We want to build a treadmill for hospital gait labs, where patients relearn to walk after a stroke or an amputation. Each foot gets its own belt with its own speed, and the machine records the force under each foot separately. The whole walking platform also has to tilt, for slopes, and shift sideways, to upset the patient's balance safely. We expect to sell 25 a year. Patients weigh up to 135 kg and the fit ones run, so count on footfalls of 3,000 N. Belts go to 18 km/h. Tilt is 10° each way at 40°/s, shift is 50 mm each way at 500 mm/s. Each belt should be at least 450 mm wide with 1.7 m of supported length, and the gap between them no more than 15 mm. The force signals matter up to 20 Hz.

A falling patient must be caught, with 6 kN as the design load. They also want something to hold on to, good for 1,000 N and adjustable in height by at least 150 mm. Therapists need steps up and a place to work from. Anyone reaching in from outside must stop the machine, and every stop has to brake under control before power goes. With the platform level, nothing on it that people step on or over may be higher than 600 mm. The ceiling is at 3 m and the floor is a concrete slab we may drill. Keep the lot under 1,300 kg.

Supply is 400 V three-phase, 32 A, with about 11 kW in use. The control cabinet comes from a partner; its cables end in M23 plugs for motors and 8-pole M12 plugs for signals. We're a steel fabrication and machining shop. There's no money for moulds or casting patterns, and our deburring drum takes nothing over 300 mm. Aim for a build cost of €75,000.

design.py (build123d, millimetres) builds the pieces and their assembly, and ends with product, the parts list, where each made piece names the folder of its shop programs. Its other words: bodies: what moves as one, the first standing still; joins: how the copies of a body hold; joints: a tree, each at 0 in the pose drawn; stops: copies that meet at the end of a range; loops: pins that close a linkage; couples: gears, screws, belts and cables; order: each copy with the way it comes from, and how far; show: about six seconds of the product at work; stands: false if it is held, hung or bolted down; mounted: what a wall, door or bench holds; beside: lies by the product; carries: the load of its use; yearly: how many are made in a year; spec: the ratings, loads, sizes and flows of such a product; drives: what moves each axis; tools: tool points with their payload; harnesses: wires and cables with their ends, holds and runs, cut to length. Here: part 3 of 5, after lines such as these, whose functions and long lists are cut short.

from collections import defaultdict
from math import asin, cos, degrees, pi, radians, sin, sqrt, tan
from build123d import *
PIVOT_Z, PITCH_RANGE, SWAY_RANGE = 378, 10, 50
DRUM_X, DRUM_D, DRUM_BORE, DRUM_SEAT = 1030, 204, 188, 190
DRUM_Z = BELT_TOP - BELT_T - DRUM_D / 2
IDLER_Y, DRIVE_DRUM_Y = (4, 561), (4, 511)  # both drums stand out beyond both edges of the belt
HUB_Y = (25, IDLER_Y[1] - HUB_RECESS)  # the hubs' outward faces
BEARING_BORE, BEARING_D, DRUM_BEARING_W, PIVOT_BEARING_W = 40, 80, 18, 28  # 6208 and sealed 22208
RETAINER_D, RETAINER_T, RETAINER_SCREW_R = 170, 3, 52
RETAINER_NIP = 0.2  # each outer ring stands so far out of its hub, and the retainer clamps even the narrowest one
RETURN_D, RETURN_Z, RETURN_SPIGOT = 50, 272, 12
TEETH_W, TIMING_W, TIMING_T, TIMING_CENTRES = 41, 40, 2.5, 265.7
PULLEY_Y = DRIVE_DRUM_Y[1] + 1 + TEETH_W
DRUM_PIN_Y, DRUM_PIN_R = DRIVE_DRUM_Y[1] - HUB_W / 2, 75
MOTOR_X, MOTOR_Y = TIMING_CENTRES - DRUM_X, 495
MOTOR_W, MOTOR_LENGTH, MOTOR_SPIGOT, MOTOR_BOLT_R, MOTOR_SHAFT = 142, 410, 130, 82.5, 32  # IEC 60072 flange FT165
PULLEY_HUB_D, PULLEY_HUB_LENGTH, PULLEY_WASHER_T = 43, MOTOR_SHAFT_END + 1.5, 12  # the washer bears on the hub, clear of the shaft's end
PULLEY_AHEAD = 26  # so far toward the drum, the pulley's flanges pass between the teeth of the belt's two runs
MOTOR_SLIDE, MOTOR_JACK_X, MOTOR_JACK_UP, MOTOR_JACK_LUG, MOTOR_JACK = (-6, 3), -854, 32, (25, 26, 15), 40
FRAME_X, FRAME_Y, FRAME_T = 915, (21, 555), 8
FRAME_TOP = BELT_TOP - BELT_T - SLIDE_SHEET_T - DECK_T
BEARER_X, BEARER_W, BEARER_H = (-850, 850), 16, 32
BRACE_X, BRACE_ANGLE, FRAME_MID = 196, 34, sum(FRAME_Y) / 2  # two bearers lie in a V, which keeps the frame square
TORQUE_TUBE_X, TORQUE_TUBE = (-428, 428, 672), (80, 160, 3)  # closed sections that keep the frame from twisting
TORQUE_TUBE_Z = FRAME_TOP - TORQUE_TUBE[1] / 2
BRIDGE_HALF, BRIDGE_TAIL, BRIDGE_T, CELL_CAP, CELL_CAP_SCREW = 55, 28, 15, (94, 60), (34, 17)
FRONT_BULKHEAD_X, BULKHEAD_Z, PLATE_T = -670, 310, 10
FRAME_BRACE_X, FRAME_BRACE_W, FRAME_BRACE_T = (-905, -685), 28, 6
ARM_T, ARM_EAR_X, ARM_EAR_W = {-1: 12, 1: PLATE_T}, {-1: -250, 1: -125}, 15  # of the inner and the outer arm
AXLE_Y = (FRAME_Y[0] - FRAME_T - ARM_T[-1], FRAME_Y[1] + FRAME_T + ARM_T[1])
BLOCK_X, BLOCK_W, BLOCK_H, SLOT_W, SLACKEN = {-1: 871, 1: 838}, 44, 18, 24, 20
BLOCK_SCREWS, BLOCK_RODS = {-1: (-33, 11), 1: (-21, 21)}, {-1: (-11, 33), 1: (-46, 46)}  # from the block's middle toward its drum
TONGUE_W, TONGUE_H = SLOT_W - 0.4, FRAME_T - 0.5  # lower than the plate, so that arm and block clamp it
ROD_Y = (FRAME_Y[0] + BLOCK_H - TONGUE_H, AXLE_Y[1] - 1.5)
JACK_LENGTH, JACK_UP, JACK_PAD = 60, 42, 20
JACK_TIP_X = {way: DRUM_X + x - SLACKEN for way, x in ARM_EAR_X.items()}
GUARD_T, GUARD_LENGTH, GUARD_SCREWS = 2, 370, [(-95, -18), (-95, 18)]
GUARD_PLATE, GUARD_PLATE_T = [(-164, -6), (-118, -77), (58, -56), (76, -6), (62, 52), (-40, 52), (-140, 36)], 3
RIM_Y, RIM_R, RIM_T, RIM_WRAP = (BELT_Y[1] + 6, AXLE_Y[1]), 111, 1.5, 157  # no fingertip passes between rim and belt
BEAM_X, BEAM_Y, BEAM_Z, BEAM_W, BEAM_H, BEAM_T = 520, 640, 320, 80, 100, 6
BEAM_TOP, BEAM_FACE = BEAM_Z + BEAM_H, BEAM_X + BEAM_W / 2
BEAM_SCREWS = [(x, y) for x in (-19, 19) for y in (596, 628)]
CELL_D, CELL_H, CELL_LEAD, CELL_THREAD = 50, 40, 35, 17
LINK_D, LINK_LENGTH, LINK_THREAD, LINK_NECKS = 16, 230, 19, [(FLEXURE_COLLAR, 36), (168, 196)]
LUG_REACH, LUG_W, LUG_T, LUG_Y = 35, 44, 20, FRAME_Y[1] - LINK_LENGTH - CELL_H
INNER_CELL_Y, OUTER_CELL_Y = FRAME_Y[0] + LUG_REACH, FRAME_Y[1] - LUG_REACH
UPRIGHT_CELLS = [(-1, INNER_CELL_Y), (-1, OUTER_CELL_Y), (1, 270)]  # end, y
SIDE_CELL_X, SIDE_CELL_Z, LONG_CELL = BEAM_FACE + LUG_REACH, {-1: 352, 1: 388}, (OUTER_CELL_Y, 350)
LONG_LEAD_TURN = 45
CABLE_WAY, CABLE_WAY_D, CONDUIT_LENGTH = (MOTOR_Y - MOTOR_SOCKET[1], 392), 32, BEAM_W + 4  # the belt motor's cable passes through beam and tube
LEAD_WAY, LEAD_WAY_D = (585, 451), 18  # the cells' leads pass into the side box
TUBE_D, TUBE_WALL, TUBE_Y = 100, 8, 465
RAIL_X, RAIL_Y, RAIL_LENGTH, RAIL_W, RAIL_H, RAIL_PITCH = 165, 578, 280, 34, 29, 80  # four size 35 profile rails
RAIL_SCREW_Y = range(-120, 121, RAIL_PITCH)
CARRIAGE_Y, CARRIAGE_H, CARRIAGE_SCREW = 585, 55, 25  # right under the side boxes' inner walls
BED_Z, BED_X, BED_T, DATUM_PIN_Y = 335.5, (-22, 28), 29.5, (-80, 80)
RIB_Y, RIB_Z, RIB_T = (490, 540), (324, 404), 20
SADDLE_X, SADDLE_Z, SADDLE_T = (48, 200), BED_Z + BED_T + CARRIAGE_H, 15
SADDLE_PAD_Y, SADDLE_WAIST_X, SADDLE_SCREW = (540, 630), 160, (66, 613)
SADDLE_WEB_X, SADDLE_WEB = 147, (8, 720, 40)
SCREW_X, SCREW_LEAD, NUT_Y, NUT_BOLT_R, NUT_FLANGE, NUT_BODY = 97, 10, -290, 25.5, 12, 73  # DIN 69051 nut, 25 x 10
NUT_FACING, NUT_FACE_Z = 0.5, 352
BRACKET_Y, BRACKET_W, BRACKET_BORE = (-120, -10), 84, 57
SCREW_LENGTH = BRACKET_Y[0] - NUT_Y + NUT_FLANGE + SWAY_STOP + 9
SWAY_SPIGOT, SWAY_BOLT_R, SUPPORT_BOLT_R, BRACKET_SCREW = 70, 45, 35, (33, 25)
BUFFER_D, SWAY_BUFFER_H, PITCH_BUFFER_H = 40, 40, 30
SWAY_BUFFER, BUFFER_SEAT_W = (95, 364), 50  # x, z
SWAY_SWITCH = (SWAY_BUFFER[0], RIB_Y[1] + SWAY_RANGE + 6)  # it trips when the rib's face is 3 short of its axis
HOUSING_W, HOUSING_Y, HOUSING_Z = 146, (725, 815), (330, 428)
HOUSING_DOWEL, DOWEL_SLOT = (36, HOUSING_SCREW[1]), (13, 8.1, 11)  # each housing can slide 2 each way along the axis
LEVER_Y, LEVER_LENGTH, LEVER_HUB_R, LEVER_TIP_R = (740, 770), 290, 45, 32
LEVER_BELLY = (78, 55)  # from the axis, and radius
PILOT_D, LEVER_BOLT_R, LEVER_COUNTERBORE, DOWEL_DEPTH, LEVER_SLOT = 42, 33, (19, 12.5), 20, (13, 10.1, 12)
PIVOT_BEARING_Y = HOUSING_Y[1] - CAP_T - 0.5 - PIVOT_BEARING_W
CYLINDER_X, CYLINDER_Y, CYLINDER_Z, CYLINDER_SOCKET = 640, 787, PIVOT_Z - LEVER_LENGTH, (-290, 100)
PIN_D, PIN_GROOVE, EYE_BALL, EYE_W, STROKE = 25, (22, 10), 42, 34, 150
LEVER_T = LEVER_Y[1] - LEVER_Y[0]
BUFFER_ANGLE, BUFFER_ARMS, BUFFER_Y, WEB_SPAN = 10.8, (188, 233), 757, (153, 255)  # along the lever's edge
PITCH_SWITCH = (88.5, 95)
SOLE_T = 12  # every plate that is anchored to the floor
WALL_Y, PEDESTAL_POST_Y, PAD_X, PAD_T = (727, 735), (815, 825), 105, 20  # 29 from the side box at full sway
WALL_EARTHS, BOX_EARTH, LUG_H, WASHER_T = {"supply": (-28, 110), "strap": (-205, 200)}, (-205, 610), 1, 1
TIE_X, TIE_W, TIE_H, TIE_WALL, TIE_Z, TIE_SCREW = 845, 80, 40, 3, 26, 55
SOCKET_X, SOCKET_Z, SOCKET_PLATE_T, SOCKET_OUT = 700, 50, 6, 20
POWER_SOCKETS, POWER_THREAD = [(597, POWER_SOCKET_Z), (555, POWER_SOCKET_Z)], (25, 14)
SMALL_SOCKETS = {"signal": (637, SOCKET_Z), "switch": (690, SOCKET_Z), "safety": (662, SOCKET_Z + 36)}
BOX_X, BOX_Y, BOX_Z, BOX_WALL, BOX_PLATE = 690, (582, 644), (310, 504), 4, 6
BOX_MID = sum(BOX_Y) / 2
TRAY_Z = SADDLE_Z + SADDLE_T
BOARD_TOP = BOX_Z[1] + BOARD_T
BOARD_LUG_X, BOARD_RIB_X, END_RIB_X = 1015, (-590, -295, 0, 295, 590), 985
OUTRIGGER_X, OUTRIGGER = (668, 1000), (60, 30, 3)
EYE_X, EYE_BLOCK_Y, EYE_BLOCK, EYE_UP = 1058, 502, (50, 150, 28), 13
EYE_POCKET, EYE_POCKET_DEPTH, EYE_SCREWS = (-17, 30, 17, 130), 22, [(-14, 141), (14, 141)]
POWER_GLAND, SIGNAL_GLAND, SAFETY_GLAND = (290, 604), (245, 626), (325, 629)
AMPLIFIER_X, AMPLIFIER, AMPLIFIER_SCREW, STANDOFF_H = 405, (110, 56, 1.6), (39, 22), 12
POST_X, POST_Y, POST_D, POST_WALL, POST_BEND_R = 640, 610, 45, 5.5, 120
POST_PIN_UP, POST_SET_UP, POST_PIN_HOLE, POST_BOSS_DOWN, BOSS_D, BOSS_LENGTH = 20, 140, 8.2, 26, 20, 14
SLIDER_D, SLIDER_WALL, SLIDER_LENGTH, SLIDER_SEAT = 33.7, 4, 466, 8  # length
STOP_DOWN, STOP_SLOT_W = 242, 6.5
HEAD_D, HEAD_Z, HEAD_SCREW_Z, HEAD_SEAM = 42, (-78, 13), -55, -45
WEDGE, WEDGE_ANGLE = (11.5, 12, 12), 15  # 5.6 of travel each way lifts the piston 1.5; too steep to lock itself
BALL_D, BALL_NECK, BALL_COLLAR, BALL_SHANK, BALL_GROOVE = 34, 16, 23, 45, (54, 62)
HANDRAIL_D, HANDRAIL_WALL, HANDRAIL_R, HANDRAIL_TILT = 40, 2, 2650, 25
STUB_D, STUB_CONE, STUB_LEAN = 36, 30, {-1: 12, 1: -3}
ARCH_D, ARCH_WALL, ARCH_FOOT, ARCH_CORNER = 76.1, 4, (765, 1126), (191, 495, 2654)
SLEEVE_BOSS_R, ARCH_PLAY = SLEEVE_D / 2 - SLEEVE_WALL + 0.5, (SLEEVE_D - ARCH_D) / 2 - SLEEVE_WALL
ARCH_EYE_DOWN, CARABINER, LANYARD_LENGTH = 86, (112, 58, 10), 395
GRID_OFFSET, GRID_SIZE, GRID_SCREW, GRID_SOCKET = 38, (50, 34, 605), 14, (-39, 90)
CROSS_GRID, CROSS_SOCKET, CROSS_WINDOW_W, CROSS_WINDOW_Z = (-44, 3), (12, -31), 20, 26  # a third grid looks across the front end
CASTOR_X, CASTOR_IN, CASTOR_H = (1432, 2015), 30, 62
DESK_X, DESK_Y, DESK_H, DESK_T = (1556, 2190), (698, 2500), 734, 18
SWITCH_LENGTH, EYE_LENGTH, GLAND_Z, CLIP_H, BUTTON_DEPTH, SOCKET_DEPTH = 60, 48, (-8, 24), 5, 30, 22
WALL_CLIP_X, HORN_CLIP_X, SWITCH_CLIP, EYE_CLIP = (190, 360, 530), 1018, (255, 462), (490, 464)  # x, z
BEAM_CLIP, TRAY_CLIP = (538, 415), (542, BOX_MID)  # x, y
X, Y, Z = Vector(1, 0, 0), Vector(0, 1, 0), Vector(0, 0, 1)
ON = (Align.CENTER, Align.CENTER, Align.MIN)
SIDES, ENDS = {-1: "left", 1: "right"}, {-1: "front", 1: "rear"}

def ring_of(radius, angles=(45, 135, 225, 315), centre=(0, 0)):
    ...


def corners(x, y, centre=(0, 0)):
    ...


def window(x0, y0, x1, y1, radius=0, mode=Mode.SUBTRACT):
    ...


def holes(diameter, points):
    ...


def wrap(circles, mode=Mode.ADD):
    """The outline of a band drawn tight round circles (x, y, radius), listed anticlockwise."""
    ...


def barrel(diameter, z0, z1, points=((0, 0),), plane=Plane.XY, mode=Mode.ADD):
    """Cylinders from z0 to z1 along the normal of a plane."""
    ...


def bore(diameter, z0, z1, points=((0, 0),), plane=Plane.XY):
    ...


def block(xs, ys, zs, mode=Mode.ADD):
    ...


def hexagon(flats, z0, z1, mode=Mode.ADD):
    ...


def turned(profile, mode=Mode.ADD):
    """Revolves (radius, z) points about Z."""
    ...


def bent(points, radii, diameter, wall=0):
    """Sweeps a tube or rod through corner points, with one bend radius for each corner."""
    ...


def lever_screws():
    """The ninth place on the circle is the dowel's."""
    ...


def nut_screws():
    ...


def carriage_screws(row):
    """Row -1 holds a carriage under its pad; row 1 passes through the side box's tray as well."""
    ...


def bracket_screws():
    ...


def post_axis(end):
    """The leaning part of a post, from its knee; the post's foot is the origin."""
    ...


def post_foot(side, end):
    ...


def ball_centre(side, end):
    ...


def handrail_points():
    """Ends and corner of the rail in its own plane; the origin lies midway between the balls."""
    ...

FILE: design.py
def make_screw_support():
    """FK20 fixed bearing unit; its flange lies on z = 0."""
    with BuildPart() as support:
        with BuildSketch():
            RectangleRounded(68, 68, 8)
        extrude(amount=22)
        barrel(BRACKET_BORE - 0.03, -30, 0)
        Hole(15.03)
        bore(6.6, 0, 22, ring_of(SUPPORT_BOLT_R))
    return support.part


def make_support_sleeve():
    """The unit's inner rings, spacers and lock nut."""
    with BuildPart() as sleeve:
        barrel(30, -30, 22)
        Hole(10)
    return sleeve.part


def make_ball_screw():  # ball track left off
    with BuildPart() as screw:
        turned([(0, -63), (8, -63), (8, -32), (10.006, -32), (10.006, 22), (12.5, 22), (12.5, SCREW_LENGTH - 1), (11.5, SCREW_LENGTH), (0, SCREW_LENGTH)])
        block((5, 10), (-2.5, 2.5), (-61, -38))  # DIN 6885 key 5 x 5
    return screw.part


def make_ball_nut():
    with BuildPart() as nut:
        with BuildSketch():
            Circle(31)
            Rectangle(62, 48, mode=Mode.INTERSECT)
            holes(6.6, ring_of(NUT_BOLT_R, (0, 45, 135, 180, 225, 315)))
        extrude(amount=NUT_FLANGE)
        barrel(40, -NUT_BODY, 0)
        Hole(12.53)
    return nut.part


def make_pitch_cylinder():
    """Rear eye at the origin, rod toward -x; the servo lies on top, kept upright by that eye's plain bush."""
    with BuildPart() as cylinder:
        with BuildSketch(Plane.YZ.offset(-100)):
            RectangleRounded(93, 93, 14)
        extrude(amount=-350)
        with BuildSketch(Plane.YZ.offset(-42)):
            window(-49, -49, 49, CYLINDER_SOCKET[1] + 44, 10, Mode.ADD)
        extrude(amount=-58)
        with BuildSketch(Plane.YZ.offset(-100)):
            with Locations((0, CYLINDER_SOCKET[1])):
                RectangleRounded(80, 80, 14)
        extrude(amount=-175)
        barrel(24, CYLINDER_SOCKET[0], -275, [(0, CYLINDER_SOCKET[1])], Plane.YZ)
        barrel(72, -470, -450, plane=Plane.YZ)
        barrel(58, -12, 12, plane=Plane.XZ)
        block((-42, 0), (-12, 12), (-22, 22))
        bore(EYE_BALL + 0.06, -EYE_W, EYE_W, plane=Plane.XZ)
        bore(32.06, -470, -450, plane=Plane.YZ)
        bore(60.1, -450, STROKE - 420, plane=Plane.YZ)
    return cylinder.part


def make_pitch_rod():
    """Rod end at the origin; the ball nut at the far end runs in the cylinder."""
    with BuildPart() as rod:
        barrel(58, -12, 12, plane=Plane.XZ)
        barrel(24, 0, 60, plane=Plane.YZ)
        barrel(32, 50, 200 + STROKE / 2, plane=Plane.YZ)
        barrel(60, 190 + STROKE / 2, 220 + STROKE / 2, plane=Plane.YZ)
        bore(EYE_BALL + 0.06, -EYE_W, EYE_W, plane=Plane.XZ)
    return rod.part


def make_eye_ball():  # the inner ring of an eye; the rod's is a ball, drawn cylindrical
    with BuildPart() as ball:
        barrel(EYE_BALL, -12, 12)
        barrel(32, -EYE_W / 2, EYE_W / 2)
        Hole(PIN_D / 2)
    return ball.part


def make_pitch_buffer():
    with BuildPart() as buffer:
        turned([(0, -10), (4, -10), (4, 0), (BUFFER_D / 2, 0), (BUFFER_D / 2, PITCH_BUFFER_H), (0, PITCH_BUFFER_H)])
    return buffer.part


def make_sway_buffer():
    with BuildPart() as buffer:
        barrel(BUFFER_D, 0, SWAY_BUFFER_H)
        bore(6, 0, 10)
    return buffer.part


def make_barrel_sensor(length):
    """M12 x 1 barrel; it looks along -z from the origin."""
    with BuildPart() as sensor:
        turned([(0, 0), (5, 0), (6, 1), (6, length - 6), (4, length - 6), (4, length), (0, length)])
    return sensor.part


def make_gland(thread, cable):
    with BuildPart() as gland:
        barrel(thread, GLAND_Z[0], 0)
        hexagon(thread + 4, 0, 4)
        turned([(0, 4), (thread / 2 + 2, 4), (thread / 2 + 2, 18), (thread / 2 - 1, GLAND_Z[1]), (0, GLAND_Z[1])])
        Hole(cable / 2)
    return gland.part


def make_panel_socket(thread, mouth):
    """A feed-through: the machine's cable plugs in at the front, the cabinet's at the back."""
    with BuildPart() as socket:
        barrel(thread, -SOCKET_DEPTH, 0)
        hexagon(thread + 6, 0, 5)
        barrel(mouth, 5, SOCKET_OUT)
    return socket.part


def make_power_socket():
    """A bulkhead coupler with an M23 coupling at each end; the rear one passes the core of the M25 thread."""
    size, length = POWER_THREAD
    with BuildPart() as socket:
        barrel(23, -length - SOCKET_OUT, SOCKET_OUT)
        barrel(size, -length, 0)
        hexagon(30, 0, 5)
    return socket.part


def make_lead_bush():
    with BuildPart() as bush:
        barrel(LEAD_WAY_D - 0.1, -FRAME_T, 0)
        barrel(LEAD_WAY_D + 4, 0, 1.5)
        Hole(LEAD_WAY_D / 2 - 1.5)
    return bush.part


def make_cable_clip():
    """A self-adhesive mount with a bridge for a cable tie."""
    with BuildPart() as clip:
        Box(19, 19, 1.5, align=ON)
        Box(8, 6, CLIP_H, align=ON)
        block((-2.5, 2.5), (-4, 4), (1.5, 3.5), Mode.SUBTRACT)
    return clip.part


def make_clamp_lever(dog=None):
    """The end of its M10 thread is the origin; the handle lies along +x."""
    with BuildPart() as lever:
        turned([(0, 0), (4, 0), (5, 1), (5, 20), (8, 20), (10, 26), (10, 43), (7, 47), (0, 47)])
        with BuildSketch(Plane.XZ):
            wrap([(0, 38, 6), (88, 56, 4), (24, 48, 5)])
        extrude(amount=5.5, both=True)
        if dog:
            barrel(dog[0], -dog[1], 0)
    return lever.part


def make_tube_plug(diameter, wall):  # ribs left off
    with BuildPart() as plug:
        r = diameter / 2
        turned([(0, -14), (r - 3, -14), (r - wall + 0.02, -12), (r - wall + 0.02, 0), (r, 0), (r, 2), (r - 2, 4), (0, 4)])
    return plug.part


def make_light_grid(active, cross=False):
    """It looks along +x; an active one has a socket at its back, or at its side if it looks across the front, down to the toes."""
    depth, width, height = GRID_SIZE
    with BuildPart() as grid:
        with BuildSketch():
            RectangleRounded(depth, width, 6)
        extrude(amount=height)
        block((depth / 2 - 1, depth), (-8, 8), (CROSS_WINDOW_Z + 4 if cross else 140, height - 15), Mode.SUBTRACT)
        bore(8, 0, 14, [(e * GRID_SCREW, 0) for e in ENDS])
        if active and cross:
            block((CROSS_SOCKET[0] - 10, CROSS_SOCKET[0] + 10), (CROSS_SOCKET[1] - 10, 0), (GRID_SOCKET[1], GRID_SOCKET[1] + 25))
        elif active:
            block((GRID_SOCKET[0] - 10, 0), (-10, 10), (GRID_SOCKET[1], GRID_SOCKET[1] + 25))
    return grid.part


def make_castor_fork():
    with BuildPart() as fork:
        barrel(20, 30, CASTOR_H)
        barrel(10, CASTOR_H, CASTOR_H + 20)
        barrel(46, -10.5, 10.5, [(16, 28)], Plane.XZ)
        barrel(8, -22, 22, [(16, 26)], Plane.XZ)
    return fork.part


def make_castor_wheel():
    with BuildPart() as wheel:
        turned([(4.05, 11), (26, 11), (26, 22), (22, 26), (0, 29), (0, 22.1), (4.05, 22.1)])
    return wheel.part


def make_carabiner():
    """It hangs from the origin, the middle of its wire."""
    length, width, wire = CARABINER
    with BuildPart() as hook:
        with BuildSketch(Plane.XZ):
            with Locations((0, -length / 2)):
                SlotOverall(length + wire, width + wire, rotation=90)
                SlotOverall(length - wire, width - wire, rotation=90, mode=Mode.SUBTRACT)
        extrude(amount=wire / 2, both=True)
        fillet(hook.edges().filter_by(Axis.Y, reverse=True), wire / 2 - 0.5)
        bore(2 * wire, -length / 2 - 11, -length / 2 + 11, [(width / 2, 0)])
    return hook.part


def make_carabiner_gate():  # its hinge rivet and spring are left off
    length, width, _ = CARABINER
    with BuildPart() as gate:
        barrel(17, -length / 2 - 11, -length / 2 + 11, [(width / 2, 0)])
    return gate.part


def make_lanyard():
    """An adjustable rope between two eyes; the origin is the middle of the rope at the top of the upper one."""
    with BuildPart() as rope:
        for z in (-20, 20 - LANYARD_LENGTH):
            with Locations(Plane((0, 0, z), z_dir=X)):
                Torus(20, 6)
        barrel(22, 37 - LANYARD_LENGTH, -37)
        barrel(32, -275, -140)  # energy absorber
        with Locations(*[(0, 0, z) for z in (-62, -76, -290, -305, -320, -335)]):
            Torus(14, 6)  # knots
        bent([(0, 0, -48), (50, 0, -30), (88, 0, -250), (0, 0, -256)], [18, 22], 11)
        bent([(0, 0, -48), (-52, 0, -30), (-68, 0, -160), (-68, 0, -200)], [18, 60], 11)
        barrel(22, -215, -165, [(-68, 0)])
    return rope.part


def make_harness():
    """A vest with leg loops, as worn; the origin is the middle of the wire at the top of its back ring."""
    rows = [(-400, 100, 138), (-310, 104, 142), (-200, 118, 160), (-90, 118, 162), (-20, 96, 144), (22, 66, 80)]  # z, half depth, half width
    middle = -128
    with BuildPart() as harness:
        for less, mode in ((0, Mode.ADD), (7, Mode.SUBTRACT)):
            for z, depth, width in rows:
                with BuildSketch(Plane((middle, 0, z))):
                    Ellipse(depth - less, width - less)
            loft(mode=mode)
        with BuildSketch(Plane.YZ):
            with Locations((-190, -122), (190, -122)):
                Ellipse(115, 136)  # arm holes
        extrude(amount=300, both=True, mode=Mode.SUBTRACT)
        bore(330, -200, 200, [(0, -425)], Plane.XZ)  # small of the back
        with Locations(Plane((0, 0, -22), z_dir=X)):
            Torus(22, 4)
        block((-24, 5), (-16, 16), (-70, -40))
        for s in SIDES:
            with BuildSketch(Plane((middle, s * 86, -628), X, Z.rotate(Axis.X, s * 32))):
                Circle(86)
                Circle(82, mode=Mode.SUBTRACT)
            extrude(amount=14, both=True)
            block((middle - 87, middle - 80), (s * 66, s * 96), (-630, -380))
    return harness.part


def make_desk():
    with BuildPart() as desk:
        block(DESK_X, DESK_Y, (0, DESK_H))
        inside = (DESK_Y[0] + DESK_T, DESK_Y[1] - DESK_T)
        block((DESK_X[0] + DESK_T, DESK_X[1]), inside, (0, DESK_H - DESK_T), Mode.SUBTRACT)
    return desk.part

def screen_plane():
    return Plane((45, 0, 98), Y, X.rotate(Axis.Y, -15))


def make_monitor():
    with BuildPart() as monitor:
        with BuildSketch():
            RectangleRounded(180, 240, 12)
        extrude(amount=7)
        block((-52, -30), (-45, 45), (0, 250))
        block((-52, -4), (-40, 40), (200, 250))
        with BuildSketch(screen_plane()):
            window(-272, 0, 272, 342, 5, Mode.ADD)
        extrude(amount=-16)
        with BuildSketch(screen_plane()):
            window(-266, 12, 266, 336, mode=Mode.ADD)
        extrude(amount=-2, mode=Mode.SUBTRACT)
    return monitor.part


def make_screen():
    with BuildPart() as screen:
        with BuildSketch(screen_plane()):
            window(-266, 12, 266, 336, mode=Mode.ADD)
        extrude(amount=-2)
    return screen.part


def make_keyboard():
    with BuildPart() as keyboard:
        with BuildSketch():
            RectangleRounded(122, 425, 8)
        extrude(amount=8)
        with Locations((0, 0, 9)), GridLocations(22, 23, 5, 18):
            Box(19, 20, 2)
    return keyboard.part


def make_mouse():
    with BuildPart() as mouse:
        for z, length, width in ((0, 56, 32), (12, 53, 31), (24, 38, 23), (31, 12, 8)):
            with BuildSketch(Plane.XY.offset(z)):
                Ellipse(length, width)
        loft()
    return mouse.part


def chair_line(y):
    """Seat and back from the side; the sitter faces -x."""
    return [(-266, y, 498), (175, y, 440), (172, y, 640), (258, y, 865)]


def chair_feet():
    return [Rot(0, 0, 32 + 72 * k) for k in range(5)]


def make_chair_frame():
    with BuildPart() as leg:
        bent([(0, 0, 160), (318, 0, 118), (318, 0, 56)], [25], 24)
    with BuildPart() as frame:
        turned([(0, 135), (32, 135), (32, 185), (24, 190), (24, 240), (15, 240), (15, 365), (45, 370), (45, 398), (0, 398)])
        with Locations(*chair_feet()):
            add(leg.part)
        bent([(0, -250, 462), (0, -170, 384), (0, 170, 384), (0, 250, 462)], [60, 60], 18)
        bent([(226, -250, 780), (300, -200, 740), (300, 200, 740), (226, 250, 780)], [40, 40], 14)
        for s in SIDES:
            bent(chair_line(s * 250), [80, 250], 24)
            y = s * 264
            bent([(172, y, 610), (160, y, 672), (-135, y, 716), (-90, y, 450), (130, y, 425), (172, y, 540)], [40, 40, 50, 60], 18)
            barrel(36, -s * 250 - 15, -s * 250 + 15, [(-266, 498), (258, 865)], Plane.XZ)
    return frame.part


def make_chair_sling():
    with BuildPart() as sling:
        with BuildSketch(Plane.XZ):
            with BuildLine():
                line = FilletPolyline(*[(x, z) for x, _, z in chair_line(0)], radius=80)
            for k in range(14):  # stitched ribs
                a, b = line @ (k / 14), line @ ((k + 1) / 14)
                with Locations((a + b) / 2):
                    Ellipse(0.6 * (b - a).length, 13, rotation=(b - a).get_signed_angle(X))
        extrude(amount=235, both=True)
    return sling.part - make_chair_frame()


def make_chair_castor():
    with BuildPart() as castor:
        barrel(54, -22, 22, [(330, 27)], Plane.XZ)
        fillet(castor.edges().filter_by(GeomType.CIRCLE), 6)
        barrel(16, 30, 56, [(318, 0)])
    return castor.part


def make_button(head, height):
    """A 22 mm panel button with its contacts; the panel's face is z = 0."""
    with BuildPart() as button:
        turned([(0, -BUTTON_DEPTH), (11, -BUTTON_DEPTH), (11, 0), (14, 0), (14, 5),
                (10, 5), (10, height - 7), (head / 2, height - 7), (head / 2, height - 3), (head / 2 - 4, height), (0, height)])
    return button.part


# Standard parts

def make_cap_screw(size, length):
    with BuildPart() as screw:
        head = {3: 5.5, 5: 8.5, 6: 10, 8: 13, 10: 16, 12: 18}[size] / 2
        turned([(0, -length), (size / 2, -length), (size / 2, 0), (head, 0), (head, 0.9 * size), (head - 0.1 * size, size), (0, size)])
        hexagon(0.8 * size, 0.45 * size, size, Mode.SUBTRACT)
    return screw.part


def make_hex_screw(size, length):
    with BuildPart() as screw:
        barrel(size, -length, 0)
        hexagon(1.6 * size, 0, 0.64 * size)
    return screw.part


def make_button_screw(size, length):
    with BuildPart() as screw:
        head = [(0.5, 0), (0.875, 0), (0.875, 0.08), (0.7, 0.35), (0.4, 0.55), (0, 0.55)]
        turned([(0, -length), (size / 2, -length)] + [(r * size, z * size) for r, z in head])
        hexagon(0.6 * size, 0.2 * size, size, Mode.SUBTRACT)
    return screw.part


def make_countersunk_screw(size, length):
    with BuildPart() as screw:
        turned([(0, -length), (size / 2, -length), (size / 2, -0.62 * size), (1.12 * size, 0), (0, 0)])
        hexagon(0.6 * size, -0.44 * size, 0, Mode.SUBTRACT)
    return screw.part


def make_tapping_screw():
    with BuildPart() as screw:
        turned([(0, -9.5), (0.3, -9.5), (1.45, -7.2), (1.45, 0), (2.75, 0), (2.75, 1.4), (1.8, 2.4), (0, 2.4)])
        hexagon(2, 1.1, 2.4, Mode.SUBTRACT)
    return screw.part


def make_set_screw(size, length):
    with BuildPart() as screw:
        barrel(size, -length, 0)
        hexagon(size / 2, -size / 2, 0, Mode.SUBTRACT)
    return screw.part


def make_nut(size, flats, height, collar=0):
    with BuildPart() as nut:
        hexagon(flats, 0, height)
        barrel(flats - 1, 0, height + collar)
        Hole(size / 2)
    return nut.part


def make_bush(outside, inside, height):
    """Washers, standoffs and dowels."""
    with BuildPart() as bush:
        barrel(outside, 0, height)
        if inside:
            Hole(inside / 2)
    return bush.part


def make_floor_anchor():  # its stud goes on 125 into the concrete
    with BuildPart() as anchor:
        barrel(16, -SOLE_T, 0)
        barrel(30, 0, 3)
        hexagon(24, 3, 16)
        barrel(22, 3, 20)
        with Locations((0, 0, 20)):
            Sphere(11, arc_size1=0, align=ON)
    return anchor.part


def make_rubber_foot():
    with BuildPart() as foot:
        barrel(10, -3, 0)
    return foot.part


def make_hex_spacer(length):
    with BuildPart() as spacer:
        hexagon(10, 0, length)
        barrel(6, -7, 0)
        bore(6, length - 13, length)
    return spacer.part


# Where each copy sits, on which body, how it is joined and in which order it goes in.
# Screws in metal, flexure studs and ball caps get medium thread locker, except earth and setting screws; no join lists it

places, bodies, joins = defaultdict(list), defaultdict(list, base=[]), []
named = {}  # copies that joints, drives and cables refer to
anchored = []


def at(point, axis=Z, ref=None):
    """The piece's z along axis and its x along ref."""
    return Plane(point, ref or (Y if abs(axis.X) > 0.9 else X), axis).location


def upright(x, y, z=0, way=1):
    """A plate that stands along the belts."""
    return at((x, y, z), -way * Y, way * X)


def across(x, side):
    """A plate that stands across the belts."""
    return at((x, 0, 0), side * X, side * Y)


def lying(z, side):
    """A level plate, turned over for the left side."""
    return at((0, 0, z), side * Z)


def place_of(name):
    piece, number = name.rsplit("-", 1)
    return Plane(places[piece][int(number) - 1])


def join(how, first, *others):
    joins.extend([first, other, how] for other in others)


class Group:
    """A sub-assembly. way is the move that takes a copy from its place to outside."""

    def __init__(self, name, body):
        self.name, self.body, self.steps, self.copies = name, body, [], []

    def copy(self, piece, place, body=None):
        places[piece].append(place)
        name = f"{piece}-{len(places[piece])}"
        bodies[body or self.body].append(name)
        self.copies.append(name)
        return name

    def step(self, names, way=None, **words):
        if isinstance(way, list):
            words["path"] = way
        elif way is not None:
            words.update({"from": way.normalized(), "travel": round(way.length)})
        self.steps.append({"put": list(names), **words})

    def put(self, piece, place, way=None, body=None, weld=(), press=(), **words):
        name = self.copy(piece, place, body)
        self.step([name], way, **words)
        join("weld", name, *weld)
        join("press", name, *press)
        return name

    def unit(self, parts, place, way=None):
        """The (piece, body) parts of one bought unit."""
        names = [self.copy(piece, place, body) for piece, body in parts]
        self.step(names, way)
        return names

    def screws(self, piece, points, way, body=None):
        names = [self.copy(piece, at(point, way.normalized()), body) for point in points]
        self.step(names, way)
        return names

    def take(self, group, way=None, **words):
        self.steps.append({"group": group.name, "steps": group.steps})
        self.step(["@" + group.name], way, **words)
        self.copies += group.copies

    def anchor(self, plate, points):
        anchored.extend([plate, *self.screws("Floor anchor", [(x, y, SOLE_T) for x, y in points], 30 * Z)])

    def earth(self, key, on, point, normal, out):
        """A screw and lock washer over a ring lug, on a spot that is left bare, and a tie for its wire."""
        self.put("Lock washer", at(Vector(point) + LUG_H * normal, normal), 10 * normal)
        screw, = self.screws("Cap screw M6x10", [Vector(point) + (LUG_H + WASHER_T) * normal], 20 * normal)
        named[("earth lug", *key)] = {"on": screw, "by": "ring M6", "at": point, "out": out, "row": normal}
        self.clip(("earth clip", *key), on, Vector(point) + 50 * out, normal, out)

    def conduit(self, through, x, side):
        join("glue", self.put("Cable sleeve", at((x - CONDUIT_LENGTH / 2, side * CABLE_WAY[0], CABLE_WAY[1]), X), 100 * X), through)

    def clip(self, key, on, point, normal, along=X, way=None):
        name = self.put("Cable clip", at(point, normal, along), way or 10 * normal)
        named[key] = name, Vector(point) + CLIP_H * normal, normal, along
        join("glue", name, on)


def web_place(s, e):
    """Each web leans so that the lever's edge meets its two buffers squarely."""
    down, radius = LEVER_BELLY
    slope = (radius - LEVER_TIP_R) / (LEVER_LENGTH - down)
    edge = radius + down * slope
    return Pos(0, 0, PIVOT_Z) * Rot(0, e * (degrees(asin(slope)) - BUFFER_ANGLE), 0) * across(e * (edge + PITCH_BUFFER_H + PLATE_T / 2), s)


def pedestal(s):
    g = Group(f"{SIDES[s]} pedestal", "base")  # MAG fillet welds
    wall = g.put("Pedestal wall", upright(0, s * sum(WALL_Y) / 2))
    sole = named["sole", s] = g.put("Pedestal sole", lying(SOLE_T / 2, s), s * 40 * Y, weld=[wall])
    webs = [g.put("Buffer web", web_place(s, e), s * 40 * Y, weld=[wall]) for e in ENDS]
    g.put("Cylinder lug", upright(CYLINDER_X, s * LEVER_Y[1], CYLINDER_Z, -s), s * 100 * Y, weld=[wall, sole])
    post = g.put("Pedestal post", upright(0, s * sum(PEDESTAL_POST_Y) / 2), s * 40 * Y, weld=[sole, *webs])
    pad = g.put("Pedestal pad", lying(HOUSING_Z[0] - PAD_T / 2, s), s * 120 * Y, weld=[wall, post])
    foot = named["pedestal foot", s] = g.put("Pedestal foot", lying(SOLE_T / 2, s), -s * 40 * Y, weld=[wall])
    g.put("Pedestal gusset", across(0, s), -s * 40 * Y, weld=[wall, foot])
    motors = {-1: ["belt"], 1: ["pitch"] if s < 0 else ["sway", "pitch"]}
    for e in ENDS:
        g.put("Wide socket plate" if len(motors[e]) > 1 else "Socket plate", across(e * SOCKET_X, s), -s * 40 * Y, weld=[wall])
    for e in ENDS:
        g.put("Dowel 8x24", at((e * HOUSING_DOWEL[0], s * HOUSING_DOWEL[1], HOUSING_Z[0] - 14)), 30 * Z, press=[pad])
        web = Plane(web_place(s, e))
        g.screws("Pitch buffer", [web.from_local_coords((BUFFER_Y, -arm, -s * e * PLATE_T / 2)) for arm in BUFFER_ARMS], -s * e * 20 * web.z_dir)
        named["pitch switch", s, e], = g.screws("Limit switch", [(e * PITCH_SWITCH[0], s * (LEVER_Y[0] - 2), PITCH_SWITCH[1])], -s * 30 * Y)
        g.screws("Lock nut M12x1", [(e * PITCH_SWITCH[0], s * WALL_Y[0], PITCH_SWITCH[1])], -s * 55 * Y)
        for use, (y, z) in [*zip(motors[e], POWER_SOCKETS), *SMALL_SOCKETS.items()]:
            piece = "Power socket" if use in motors[e] else "Signal socket"
            named[f"{use} socket", s, e], = g.screws(piece, [(e * (SOCKET_X - SOCKET_PLATE_T / 2), s * y, z)], -e * 60 * X)
        for x in WALL_CLIP_X:
            g.clip(("wall clip", s, e, x), wall, (e * x, s * WALL_Y[0], SOCKET_Z), -s * Y)
    for use, (x, z) in WALL_EARTHS.items():
        g.earth((s, use), wall, (x, s * WALL_Y[0], z), -s * Y, X if use == "strap" else -Z)
    return g


def floor_tie(e):
    g = Group(f"{ENDS[e]} tie", "base")
    tube = g.put("Floor tie", upright(e * TIE_X, 0, TIE_Z))
    for s in SIDES:
        g.put("Tie plate", upright(e * TIE_X, s * (WALL_Y[0] - PLATE_T / 2), TIE_Z), s * 20 * Y, weld=[tube])
    return g


def block_points(s, e, pattern, y):
    return [(e * (BLOCK_X[e] + x), s * y, DRUM_Z) for x in pattern[e]]


def jack_head(s, way):
    """The outer jack lies over its arm, the inner one under it."""
    return JACK_TIP_X[way] + JACK_LENGTH, s * (AXLE_Y[way > 0] - way * ARM_T[way] / 2), DRUM_Z + way * JACK_UP


def drum(s, e):
    """A drum on its fixed axle, between its two arms."""
    body = f"{SIDES[s]} {'idler' if e > 0 else 'drive'} drum"
    g, out = Group(body, body), s * Y
    spot = lambda y, way=1, ref=X + Z: at((e * DRUM_X, s * y, DRUM_Z), way * out, ref)
    inner, outer = HUB_Y
    tube = named["drum", s, e] = g.put("Idler drum" if e > 0 else "Drive drum", spot(IDLER_Y[0]))
    # The hubs are shrunk into the warmed drum and the drive hub's pin holes reamed in line
    hubs = {-1: g.put("Drum hub", spot(inner, -1), -50 * out, press=[tube]),
            1: g.put("Drum hub" if e > 0 else "Drive hub", spot(outer), 50 * out, press=[tube])}
    if e < 0:
        named["drum pulley", s] = g.put("Drum pulley", spot(PULLEY_Y), 60 * out, press=[hubs[1]])
        for way in ((X - Z).normalized(), (Z - X).normalized()):
            g.put("Dowel 8x24", at(spot(DRUM_PIN_Y).position + DRUM_PIN_R * way, way), 30 * way, press=[tube, hubs[1]])
        named["drum", s, e] = g.put("Lagging", spot(IDLER_Y[0]), in_place="wound")
        join("glue", named["drum", s, e], tube)
        join("glue", g.put("Lagging strip", spot(IDLER_Y[0]), in_place="wound"), tube)
    # The drum is then balanced in two planes to ISO 21940 G 2.5; the set screws that its hubs take are left off
    for way, y in ((1, outer), (-1, inner)):
        _, ring = g.unit([("Drum bearing inner", "platform"), ("Drum bearing outer", body)], spot(y + way * RETAINER_NIP, -way), way * 60 * out)
        join("press", ring, hubs[way])
        if way > 0:
            g.put("Axle", spot(0), -600 * out, "platform")
    circle = ring_of(RETAINER_SCREW_R, (0, 90, 180, 270), (e * DRUM_X, DRUM_Z))
    for way, y in ((1, outer + RETAINER_NIP), (-1, inner - RETAINER_NIP)):
        g.put("Bearing retainer", spot(y, way), way * 40 * out)
        g.screws("Button screw M6x12", [(x, s * (y + way * RETAINER_T), z) for x, z in circle], way * 30 * out)
    g.put("Axle sleeve", spot(outer + RETAINER_NIP), 30 * out, "platform")
    arms = ("Inner drive arm", "Drive arm") if e < 0 else ("Inner idler arm", "Outer idler arm")
    blocks = ("Drive slide block", "Drive clamp block") if e < 0 else ("Slide block", "Clamp block")
    for way, y, arm, nut in zip((-1, 1), AXLE_Y, arms, blocks):
        face = y - way * ARM_T[way]
        g.put(arm, spot(face, way, e * X), way * 20 * out, "platform")
        g.screws("Countersunk M10x25", [spot(y).position], way * 30 * out, "platform")
        g.put(nut, at((e * BLOCK_X[e], s * (face - way * (FRAME_T - TONGUE_H)), DRUM_Z), way * out, e * X), -way * 20 * out, "platform")
    g.screws("Countersunk M10x25", block_points(s, e, BLOCK_SCREWS, AXLE_Y[1]), 30 * out, "platform")
    if e > 0:
        g.put("Jack screw", at(jack_head(s, -1), X), [40 * X, -30 * Z], "platform")
    return g


def cell_spots(s):
    """Each load cell of a belt unit: its end of the machine, its foot, its axis and the way its lead leaves."""
    spots = [(e, Vector(e * BEAM_X, s * y, FRAME_TOP - BRIDGE_T), -Z, -s * Y if y == OUTER_CELL_Y else s * Y) for e, y in UPRIGHT_CELLS]
    spots += [(e, Vector(e * SIDE_CELL_X, s * LUG_Y, SIDE_CELL_Z[e]), s * Y, Z) for e in ENDS]
    return spots + [(1, Vector(BEAM_FACE, s * LONG_CELL[0], LONG_CELL[1]), X, Z.rotate(Axis.X, s * LONG_LEAD_TURN))]


def belt_unit(s):
    g, out, side = Group(f"{SIDES[s]} belt unit", "platform"), s * Y, SIDES[s]  # MAG fillet welds
    inner = g.put("Inner plate", upright(0, s * (FRAME_Y[0] - FRAME_T / 2)))
    bars = [g.put("Deck bearer", Pos(0, 0, FRAME_TOP) * across(x, s), 40 * Z, weld=[inner]) for x in BEARER_X]
    bars += [g.put("Deck brace", at((e * BRACE_X, s * FRAME_MID, FRAME_TOP - BEARER_H / 2), s * e * Z, e * X.rotate(Axis.Z, s * e * BRACE_ANGLE)),
                   40 * Z, weld=[inner]) for e in ENDS]
    tubes = [g.put("Torque tube", at((x, 0, TORQUE_TUBE_Z), Z, s * X), 30 * out, weld=[inner]) for x in TORQUE_TUBE_X]
    bulkhead = g.put("Front bulkhead", across(FRONT_BULKHEAD_X, s), 30 * out, weld=[inner])
    brace = g.put("Frame brace", lying(BULKHEAD_Z + FRAME_BRACE_T / 2, s), 30 * out, weld=[inner])
    motor_plate = g.put("Motor plate", upright(0, s * (MOTOR_Y + PLATE_T / 2)), 80 * out, weld=[bars[0], bulkhead, brace])
    jack_y, jack_z = s * (MOTOR_Y - MOTOR_JACK_LUG[0] / 2), [DRUM_Z + i * MOTOR_JACK_UP for i in (-1, 1)]
    for z in jack_z:
        g.put("Motor jack lug", at((MOTOR_JACK_X, jack_y, z), X), -40 * out, weld=[motor_plate])
    outer = g.put("Outer plate", upright(0, s * (FRAME_Y[1] + FRAME_T / 2)), 30 * out, weld=[*bars, *tubes, bulkhead])
    for (e, foot, _, lead), beside in zip(cell_spots(s), ([tubes[0], inner], [tubes[0], outer], tubes[1:])):
        g.put("Long bridge" if e > 0 else "Load bridge", at(foot - BRIDGE_T / 2 * Z, e * X.cross(lead), e * X), 50 * Z, weld=beside)
    g.put("Link lug", at((BEAM_FACE + CELL_H + LINK_LENGTH + LUG_T / 2, s * LONG_CELL[0], LONG_CELL[1]), X, -out), -30 * out, weld=[outer])
    for way, y, plate in zip((-1, 1), FRAME_Y, (inner, outer)):
        g.put("Jack pad", at((JACK_TIP_X[way] - JACK_PAD / 2, s * (y + way * FRAME_T), DRUM_Z + way * JACK_UP), way * out),
              way * 20 * out, weld=[plate])
    g.conduit(tubes[0], TORQUE_TUBE_X[0], s)
    join("glue", outer, *g.screws("Lead bush", [(e * LEAD_WAY[0], s * (FRAME_Y[1] + FRAME_T), LEAD_WAY[1]) for e in ENDS], 20 * out))

    for k, (_, foot, axis, lead) in enumerate(cell_spots(s)):
        if axis != -Z:
            g.put("Level flexure", at(foot + axis * CELL_H, axis), [-460 * X, -200 * Z] if axis == X else -200 * Z)
            screw, grip = ("Cap screw M10x35", LUG_T) if axis == X else ("Cap screw M10x25", FRAME_T)
            g.screws(screw, [foot + axis * (CELL_H + LINK_LENGTH + grip)], 40 * axis)
            named["cell", s, k] = g.put("Load cell", at(foot, axis, lead), -30 * axis)

    for k, z in enumerate(jack_z, 1):
        jack = Group(f"{side} motor jack {k}", "platform")
        jack.put("Hex screw M10x40", at((MOTOR_X - MOTOR_W / 2 - MOTOR_JACK, jack_y, z), -X))
        jack.put("Nut M10", at((MOTOR_JACK_X - MOTOR_JACK_LUG[2] / 2, jack_y, z), -X), 40 * X)
        g.take(jack, -30 * X)
    return g


def fit_belt_drive(g, s):
    """The pulley is laid into the slack timing belt and the motor's shaft follows, so the belt is never forced over a flange."""
    out, side = s * Y, SIDES[s]
    rotor = f"{side} rotor"
    # The endless belt is looped over the drum's arm before that goes in. The motor's two jacks tighten it to 1.3 kN a strand
    named["timing belt", s] = g.put("Timing belt", upright(-DRUM_X, s * (PULLEY_Y - TEETH_W / 2), DRUM_Z), in_place="wound")
    named["pulley", s] = g.put("Motor pulley", at((MOTOR_X, s * PULLEY_Y, DRUM_Z), out), [-PULLEY_AHEAD * X, -80 * out, 200 * Z], rotor)
    named["motor", s] = g.unit([("Belt motor", None), ("Belt motor shaft", rotor)], at((MOTOR_X, s * MOTOR_Y, DRUM_Z), out), [-60 * out, 200 * Z])
    g.screws("Cap screw M10x25", [(x, s * (MOTOR_Y + PLATE_T), z) for x, z in ring_of(MOTOR_BOLT_R, centre=(MOTOR_X, DRUM_Z))], 90 * out)
    # The pulley slides on its key, and the drum is held while the end screw clamps it against the shaft's shoulder:
    # no thrust passes through the motor's bearings
    hub_end = Vector(MOTOR_X, s * (MOTOR_Y + PULLEY_HUB_LENGTH), DRUM_Z)
    g.put("Pulley washer", at(hub_end, out), 20 * out, rotor)
    g.screws("Countersunk M12x30", [hub_end + PULLEY_WASHER_T * out], 40 * out, rotor)


def fit_drums(g, s):
    """Drums and return roller go in and come out on the finished platform: every screw is reached from its outer side."""
    out, side = s * Y, SIDES[s]
    for e in ENDS:
        g.take(drum(s, e), e * 120 * X)
        g.screws("Clamp rod", block_points(s, e, BLOCK_RODS, ROD_Y[0]), 600 * out)
    # Jack screws set tension and tracking from behind; then both arms are clamped.
    # A long ball-ended key reaches the inner one under the drums, between the two belts
    g.screws("Jack screw", [jack_head(s, 1)], 220 * X)
    place = at((0, 0, RETURN_Z), out)
    axle, named["return", s] = g.copy("Return axle", place), g.copy("Return roller", place, f"{side} return roller")
    swing = {"at": (0, s * FRAME_Y[0], RETURN_Z - 7.5), "axis": X, "angle": -s * 5}  # spigot first, then the outer end is swung up
    g.step([axle, named["return", s]], [9 * out.rotate(Axis.X, swing["angle"]), -60 * Z], turn=swing)
    g.screws("Button screw M8x20", [(0, s * (FRAME_Y[1] + FRAME_T), RETURN_Z)], 30 * out)


def fit_upright_cell(g, s, k):
    """Cap, cell and flexure lift out as one through the bridge once the deck is off."""
    e, foot, axis, lead = cell_spots(s)[k]
    cell = Group(f"{SIDES[s]} upright cell {k + 1}", "platform")
    cell.put("Upright flexure", at(foot + axis * CELL_H, axis))
    named["cell", s, k] = cell.put("Load cell", at(foot, axis, lead), 30 * Z)
    cell.put("Cell cap", at(foot), 20 * Z)
    cell.screws("Countersunk M12x30", [foot + BRIDGE_T * Z], 40 * Z)
    g.take(cell, 200 * Z)
    g.screws("Countersunk M8x25", [(x, y, FRAME_TOP) for x, y in corners(*CELL_CAP_SCREW, (foot.X, foot.Y))], 40 * Z)
    # The nut is tightened last: the level links place the frame, and the foot follows in its wide hole
    g.put("Washer M10", at((foot.X, foot.Y, BEAM_Z), -Z), -30 * Z)
    g.screws("Nut M10", [(foot.X, foot.Y, BEAM_Z - 2)], -30 * Z)


def drive_guard(s):
    g = Group(f"{SIDES[s]} drive guard", "platform")  # TIG stitches
    plate = g.put("Drive guard", upright(-DRUM_X, s * (RIM_Y[1] + GUARD_T / 2), DRUM_Z, -1))
    g.put("Guard rim", at((-DRUM_X, s * sum(RIM_Y) / 2, DRUM_Z - RIM_R - RIM_T), Z, -X), -s * 20 * Y, weld=[plate])
    return g


def cross_beam(e):
    g = Group(f"{ENDS[e]} beam", "platform")
    beam = named["beam", e] = g.put("Cross beam", at((e * BEAM_X, 0, BEAM_Z), Z, e * X))
    for s in SIDES:
        g.put("Cell lug", upright(e * SIDE_CELL_X, s * (LUG_Y - LUG_T / 2), SIDE_CELL_Z[e], e), e * 20 * X, weld=[beam])
    if e < 0:
        for s in SIDES:
            g.conduit(beam, -BEAM_X, s)
    return g


def sway_drive():
    """Saddle, servo and ball screw."""
    g = Group("sway drive", "platform")
    front, back = (at((SCREW_X, y, PIVOT_Z), -Y) for y in BRACKET_Y)
    g.put("Sway bracket", at((SCREW_X, BRACKET_Y[0], PIVOT_Z), Y, -X))
    spindle = Group("spindle", "sway rotor")
    named["ball screw"] = [spindle.copy("Ball screw", front), spindle.copy("Ball nut", at((SCREW_X, NUT_Y, PIVOT_Z), -Y), "cross member")]
    spindle.step(named["ball screw"])
    _, sleeve = spindle.unit([("Screw support", "platform"), ("Support sleeve", None)], front, 100 * Y)
    join("press", sleeve, named["ball screw"][0])
    coupling = spindle.put("Coupling", back * Pos(0, 0, 8), 40 * Y)
    g.take(spindle, -120 * Y)
    g.screws("Cap screw M6x35", [(x, BRACKET_Y[0] - 22, z) for x, z in ring_of(SUPPORT_BOLT_R, centre=(SCREW_X, PIVOT_Z))], -40 * Y)
    named["sway motor"] = g.unit([("Sway motor", None), ("Sway motor shaft", "sway rotor")], back, 50 * Y)
    join("clamp", coupling, named["ball screw"][0], named["sway motor"][1])
    g.screws("Cap screw M6x20", [(x, BRACKET_Y[1] + 8, z) for x, z in ring_of(SWAY_BOLT_R, centre=(SCREW_X, PIVOT_Z))], 30 * Y)
    saddle = Group("saddle", "platform")  # MAG stitches
    plate = saddle.put("Saddle", at((0, 0, SADDLE_Z)))
    saddle.put("Saddle web", at((SADDLE_WEB_X, 0, SADDLE_Z), -Z), -20 * Z, weld=[plate])
    g.take(saddle, 60 * Z)
    g.screws("Button screw M8x30", [(x, y, TRAY_Z) for x, y in bracket_screws()], 40 * Z)
    return g

def cross_member():
    g = Group("cross member", "cross member")  # MAG welds; no step lists the stress relief and straightening before the beds are ground
    tube = g.put("Cross tube", at((0, 0, PIVOT_Z), Y))
    z = BED_Z + BED_T
    for s in SIDES:
        named["journal", s] = g.put("Journal", at((0, s * TUBE_Y, PIVOT_Z), s * Y, -Z), s * 40 * Y, weld=[tube])
    g.put("Nut rib", upright(0, NUT_Y + RIB_T / 2 - NUT_FACING), 60 * X, weld=[tube])
    beds = {}
    for s, e in corners(1, 1):  # fillets of 8 throat on both faces of each rib
        rib = g.put("Rib", upright(0, s * sum(RIB_Y) / 2, way=e), e * 60 * X, weld=[named["journal", s]])
        beds[s, e] = g.put("Rail bed", at((e * RAIL_X, s * RAIL_Y, BED_Z), Z, -e * Y), 80 * Z, weld=[rib])
    for (s, e), bed in beds.items():
        if e > 0:  # only the rear rails lie against datum pins, reamed in one set-up; the front ones are aligned from them
            join("press", bed, *g.screws("Dowel 6x24", [(RAIL_X + RAIL_W / 2 + 3, s * RAIL_Y + y, z - 19.5) for y in DATUM_PIN_Y], 40 * Z))
        g.put("Profile rail", at((e * RAIL_X, s * RAIL_Y, z), Z, Y), 40 * Z)
        g.screws("Cap screw M8x30", [(e * RAIL_X, s * RAIL_Y + y, z + RAIL_H - 12) for y in RAIL_SCREW_Y], 50 * Z)
        g.put("Carriage", at((e * RAIL_X, s * CARRIAGE_Y, z), Z, Y), s * 200 * Y, "platform")
    g.take(sway_drive(), 100 * Z)
    for s in SIDES:
        g.put("Carriage pad", at((0, 0, SADDLE_Z + SADDLE_T / 2), -s * Z, -X), 20 * Z, "platform")
    # Carriages and bracket find their place in clearance holes, and are tightened after a run from end to end
    g.screws("Button screw M8x25", [(e * x, s * y, TRAY_Z) for s, e in beds for x, y in carriage_screws(-1)], 40 * Z, "platform")
    g.screws("Cap screw M6x25", [(x, NUT_Y - 12, z) for x, z in nut_screws()], -30 * Y)
    return g


def side_box(s):
    g, out = Group(f"{SIDES[s]} side box", "platform"), s * Y  # tabs plug-welded in their slots
    face = g.put("Box face", upright(0, s * (BOX_Y[1] + BOX_WALL / 2)))
    floor = g.put("Box floor", lying(BEAM_Z - BOX_PLATE / 2, s), -20 * out, weld=[face])
    tray = g.put("Box tray", lying(TRAY_Z + BOX_PLATE / 2, s), -20 * out, weld=[face])
    for e in ENDS:
        named["post socket", s, e] = g.put("Post socket", post_foot(s, e).location, 200 * Z, weld=[floor, tray])
        g.put("Buffer seat", upright(e * SWAY_BUFFER[0], s * (BOX_Y[1] - PLATE_T / 2)), -80 * out, weld=[face, floor, tray])
    ends = [g.put("Box end", across(e * (BOX_X - BOX_WALL / 2), s), e * 20 * X, weld=[face]) for e in ENDS]
    back = g.put("Box back", upright(0, s * (BOX_Y[0] - BOX_WALL / 2)), -20 * out, weld=[floor, tray, *ends])
    middle = (s * (BOX_Y[0] + OUTRIGGER[0] / 2), BOX_Z[1] - OUTRIGGER[1] / 2)
    outriggers = [g.put("Outrigger", at((e * OUTRIGGER_X[0], *middle), e * X), 40 * Z, weld=[back, end]) for e, end in zip(ENDS, ends)]
    top = Pos(0, 0, BOX_Z[1])  # ribs and lugs are welded from below, so that the board lies flat
    for x in BOARD_RIB_X:
        g.put("Board rib", top * across(x, s), 40 * Z, weld=[back, face])
    for e, outrigger in zip(ENDS, outriggers):
        g.put("End rib", top * across(e * END_RIB_X, s), 20 * out, weld=[outrigger])
        g.put("Board lug", at((e * BOARD_LUG_X, s * BOX_MID, BOX_Z[1] - PLATE_T / 2)), 20 * Z, weld=[back, outrigger])
    join("glue", back, *g.screws("Lead bush", [(e * LEAD_WAY[0], s * (BOX_Y[0] - BOX_WALL), LEAD_WAY[1]) for e in ENDS], -20 * out))
    under = BEAM_Z - BOX_PLATE
    g.earth((s, "box"), floor, (BOX_EARTH[0], s * BOX_EARTH[1], under), -Z, X)
    for e in ENDS:
        g.put("Sway buffer", at((e * SWAY_BUFFER[0], s * (BOX_Y[1] - PLATE_T), SWAY_BUFFER[1]), -out), -80 * out)
        g.screws("Button screw M6x20", [(e * SWAY_BUFFER[0], s * (BOX_Y[1] + BOX_WALL), SWAY_BUFFER[1])], 30 * out)
        named["signal gland", s, e], = g.screws("Gland M16", [(e * SIGNAL_GLAND[0], s * SIGNAL_GLAND[1], under)], -20 * Z)
        named["safety gland", s, e], = g.screws("Twin gland M16", [(e * SAFETY_GLAND[0], s * SAFETY_GLAND[1], under)], -20 * Z)
        if e < 0 or s > 0:
            named["power gland", s, e], = g.screws("Gland M25" if e < 0 else "Gland M20", [(e * POWER_GLAND[0], s * POWER_GLAND[1], under)], -20 * Z)
        spots = corners(*AMPLIFIER_SCREW, (e * AMPLIFIER_X, s * BOX_MID))
        join("press", tray, *g.screws("Standoff M3x12", [(x, y, TRAY_Z) for x, y in spots], 80 * Z))
        g.clip(("horn clip", s, e), back, (e * HORN_CLIP_X, s * BOX_Y[0], 481), out, way=[10 * out, -30 * Z])
        g.clip(("switch clip", s, e), back, (e * SWITCH_CLIP[0], s * BOX_Y[0], SWITCH_CLIP[1]), out)
        g.clip(("eye clip", s, e), face, (e * EYE_CLIP[0], s * BOX_Y[1], EYE_CLIP[1]), -out)
        g.clip(("tray clip", s, e), tray, (e * TRAY_CLIP[0], s * TRAY_CLIP[1], TRAY_Z + BOX_PLATE), Z)
        foot = post_foot(s, e)
        g.put("Set screw M8x6", at(foot.from_local_coords((0, -POST_D / 2 - 6, POST_SET_UP)), -foot.y_dir, foot.x_dir), [-5 * foot.y_dir, 60 * Z])
    return g


def platform():
    g = Group("platform", "platform")
    g.take(belt_unit(1))
    for e in ENDS:
        g.take(cross_beam(e), -700 * Y)
    g.take(belt_unit(-1), -700 * Y)
    for s in SIDES:
        for _, foot, axis, _ in cell_spots(s)[len(UPRIGHT_CELLS):]:
            screw, grip = ("Cap screw M12x20", BEAM_T) if axis == X else ("Cap screw M12x35", LUG_T)
            g.screws(screw, [foot - axis * grip], (-200 if axis == X else -40) * axis)
        for k in range(len(UPRIGHT_CELLS)):
            fit_upright_cell(g, s, k)
        for e in ENDS:
            g.clip(("beam clip", s, e), named["beam", e], (e * BEAM_CLIP[0], s * BEAM_CLIP[1], BEAM_TOP), Z, Y, 80 * Z)
    for s in (1, -1):
        g.take(side_box(s), s * 220 * Y)
        g.screws("Cap screw M8x16", [(e * BEAM_X + x, s * y, BEAM_Z - BOX_PLATE) for e in ENDS for x, y in BEAM_SCREWS], -30 * Z)
        if s > 0:
            g.take(cross_member(), -1450 * Y)
        for screw, points in (("Cap screw M8x30", carriage_screws(1)), ("Cap screw M10x20", [SADDLE_SCREW])):
            g.screws(screw, [(e * x, s * y, TRAY_Z + BOX_PLATE) for e in ENDS for x, y in points], 90 * Z)
        for e in ENDS:
            named["sway switch", s, e], = g.screws("Limit switch", [(e * SWAY_SWITCH[0], s * SWAY_SWITCH[1], RIB_Z[1] + 2)], 120 * Z)
            g.screws("Lock nut M12x1", [(e * SWAY_SWITCH[0], s * SWAY_SWITCH[1], TRAY_Z + BOX_PLATE)], 70 * Z)
    for s in SIDES:
        fit_drums(g, s)
        fit_belt_drive(g, s)
        face = RIM_Y[1] + GUARD_T
        g.take(drive_guard(s), -480 * X)
        g.screws("Button screw M4x12", [(FRONT_BULKHEAD_X, s * sum(RIM_Y) / 2, DRUM_Z - RIM_R - RIM_T)], -20 * Z)
        g.put("Guard plate", upright(-DRUM_X, s * (face + GUARD_PLATE_T / 2), DRUM_Z, -1), s * 20 * Y)
        g.screws("Button screw M6x16", [(-DRUM_X - x, s * (face + GUARD_PLATE_T), DRUM_Z + z) for x, z in GUARD_SCREWS], s * 20 * Y)
    for s in SIDES:
        out, journal = s * Y, named["journal", s]
        spot = lambda y: at((0, s * y, PIVOT_Z), out, -s * X)
        flange = Plane(at((0, s * LEVER_Y[0], PIVOT_Z), out, -Z))
        g.put("Dowel 10x30", flange.location * Pos(LEVER_BOLT_R, 0, -DOWEL_DEPTH), 85 * out, "cross member", press=[journal])
        g.put("Lever", flange.location, 70 * out, "cross member")
        # Eight 12.9 screws at 62 kN each hold 3270 N m by friction on the bare, degreased faces; a cylinder's peak is 2130
        seats = [flange.from_local_coords((x, y, LEVER_T - LEVER_COUNTERBORE[1])) for x, y in lever_screws()]
        g.screws("Cap screw M12x40", seats, 85 * out, "cross member")
        g.put("Spacer ring", spot(LEVER_Y[1]), 40 * out, "cross member")
        pivot = Group(f"{SIDES[s]} pivot", "base")
        housing = pivot.put("Pivot housing", spot(HOUSING_Y[1]))
        rings = pivot.unit([("Pivot bearing inner", "cross member"), ("Pivot bearing outer", None)], spot(PIVOT_BEARING_Y), 40 * out)
        join("press", rings[0], journal)
        g.take(pivot, 90 * out)
        g.put("End washer", spot(PIVOT_BEARING_Y + PIVOT_BEARING_W), 20 * out, "cross member")
        g.screws("Countersunk M8x20", [(0, s * (PIVOT_BEARING_Y + PIVOT_BEARING_W + 6), PIVOT_Z)], 30 * out, "cross member")
        g.put("Pivot cap", spot(HOUSING_Y[1]), 20 * out, "base", press=[housing])
    return g


def side_board(s):
    g = Group(f"{SIDES[s]} board", "platform")
    named["board", s] = g.put("Side board", at((0, 0, BOX_Z[1]), Z, s * X))
    for e in ENDS:
        g.put("Corner block", at((e * EYE_X, s * EYE_BLOCK_Y, BOARD_TOP), Z, s * X), 20 * Z)
        g.screws("Cap screw M5x20", [(e * EYE_X + x, s * (EYE_BLOCK_Y + y), BOX_Z[1]) for x, y in EYE_SCREWS], -30 * Z)
        named["eye", s, e] = g.put("Photo eye" if s > 0 else "Photo sender", at((e * EYE_X, s * EYE_BLOCK_Y, BOARD_TOP + EYE_UP), s * Y), -s * 60 * Y)
    return g


def post_way(s, e):
    foot = post_foot(s, e)
    return foot.from_local_coords(post_axis(e).z_dir) - foot.origin


def post_front(s, e, down, out):
    """A place on the front of a post, down from its top and out from its axis."""
    way, front = post_way(s, e), s * post_foot(s, e).x_dir
    return Plane(ball_centre(s, e) + way * (HEAD_Z[0] - down) + front * out, -Z, front)


def post(s, e):
    g = Group(f"{SIDES[s]} {ENDS[e]} post", "platform")
    tube = g.put(f"{ENDS[e].title()} post {SIDES[s]}", post_foot(s, e).location)
    boss = post_front(s, e, POST_BOSS_DOWN, POST_D / 2 - POST_WALL + 0.2)
    g.put("Clamp boss", boss.location, 20 * boss.z_dir, weld=[tube])
    return g


def head_place(s, e):
    return at(ball_centre(s, e), post_way(s, e), s * post_foot(s, e).x_dir.cross(post_way(s, e)))


def ball_head(s, e):
    g, way, place = Group(f"{SIDES[s]} {ENDS[e]} head", f"{SIDES[s]} {ENDS[e]} slider"), post_way(s, e), head_place(s, e)
    head = g.put("Ball head", place)
    named["slider", s, e] = g.put("Slider tube", place * Pos(0, 0, HEAD_Z[0] + SLIDER_SEAT), -20 * way, weld=[head])  # TIG, dressed flush
    g.put("Clamp wedge", place, 60 * way)  # greased; the ball stays dry
    named["piston", s, e] = g.put("Clamp piston", place, 60 * way)
    lever = place * at((0, -WEDGE[1] / 2, HEAD_SCREW_Z), -Y, -Z.rotate(Axis.Y, -10 - 10 * s))
    g.put("Clamp lever", lever, 20 * Plane(lever).z_dir)
    return g


def handrail_plane(s):
    front, rear = ball_centre(s, -1), ball_centre(s, 1)
    return Plane((front + rear) / 2, rear - front, (rear - front).cross(Z.rotate(Axis.X, s * HANDRAIL_TILT)))


def handrail(s):
    g, plane = Group(f"{SIDES[s]} handrail", f"{SIDES[s]} handrail"), handrail_plane(s)
    rail = named["handrail", s] = g.put("Handrail", plane.location)
    first, corner, last = (plane.from_local_coords(p) for p in handrail_points())
    stubs = {e: Plane(at(ball_centre(s, e), plane.y_dir, plane.x_dir) * Rot(0, STUB_LEAN[e], 0)) for e in ENDS}
    for e, stub in stubs.items():
        g.put(f"{ENDS[e].title()} stub", stub.location, -30 * stub.z_dir, weld=[rail])
    for e, stub in stubs.items():
        ball, way = Group(f"{SIDES[s]} {ENDS[e]} ball", g.body), post_way(s, e)
        ball.put("Ball cap", head_place(s, e), body=f"{SIDES[s]} {ENDS[e]} slider")
        upright_in_cap = {"at": stub.origin, "axis": stub.z_dir.cross(way).normalized(), "angle": stub.z_dir.get_angle(way)}
        named["ball", s, e] = ball.put("Ball stud", stub.location, -120 * way, turn=upright_in_cap)
        g.take(ball, -60 * stub.z_dir)
        g.put("Set screw M6x12", at(stub.from_local_coords((0, -17.5, sum(BALL_GROOVE) / 2)), -stub.y_dir, stub.x_dir), -20 * stub.y_dir)
    for tip in (first, last):
        way = (tip - corner).normalized()
        g.put("Handrail plug", at(tip, way, plane.z_dir), 20 * way, press=[rail])
    for e in ENDS:
        stop, index = post_front(s, e, STOP_DOWN, POST_D / 2), post_front(s, e, POST_BOSS_DOWN, SLIDER_D / 2)
        g.take(ball_head(s, e), -50 * post_way(s, e))
        g.take(post(s, e), -SLIDER_LENGTH * post_way(s, e))
        named["stop screw", s, e] = g.put("Button screw M6x8", stop.location, 20 * stop.z_dir, "platform")
        named["post lever", s, e] = g.put("Index lever", index.location, 30 * index.z_dir, f"{SIDES[s]} {ENDS[e]} lever")
    return g


def socket_centre(s):
    """The set screws press each leg against the far wall of its socket."""
    return Vector(ARCH_FOOT[0], s * ARCH_FOOT[1]) + ARCH_PLAY * (X + Y).normalized()
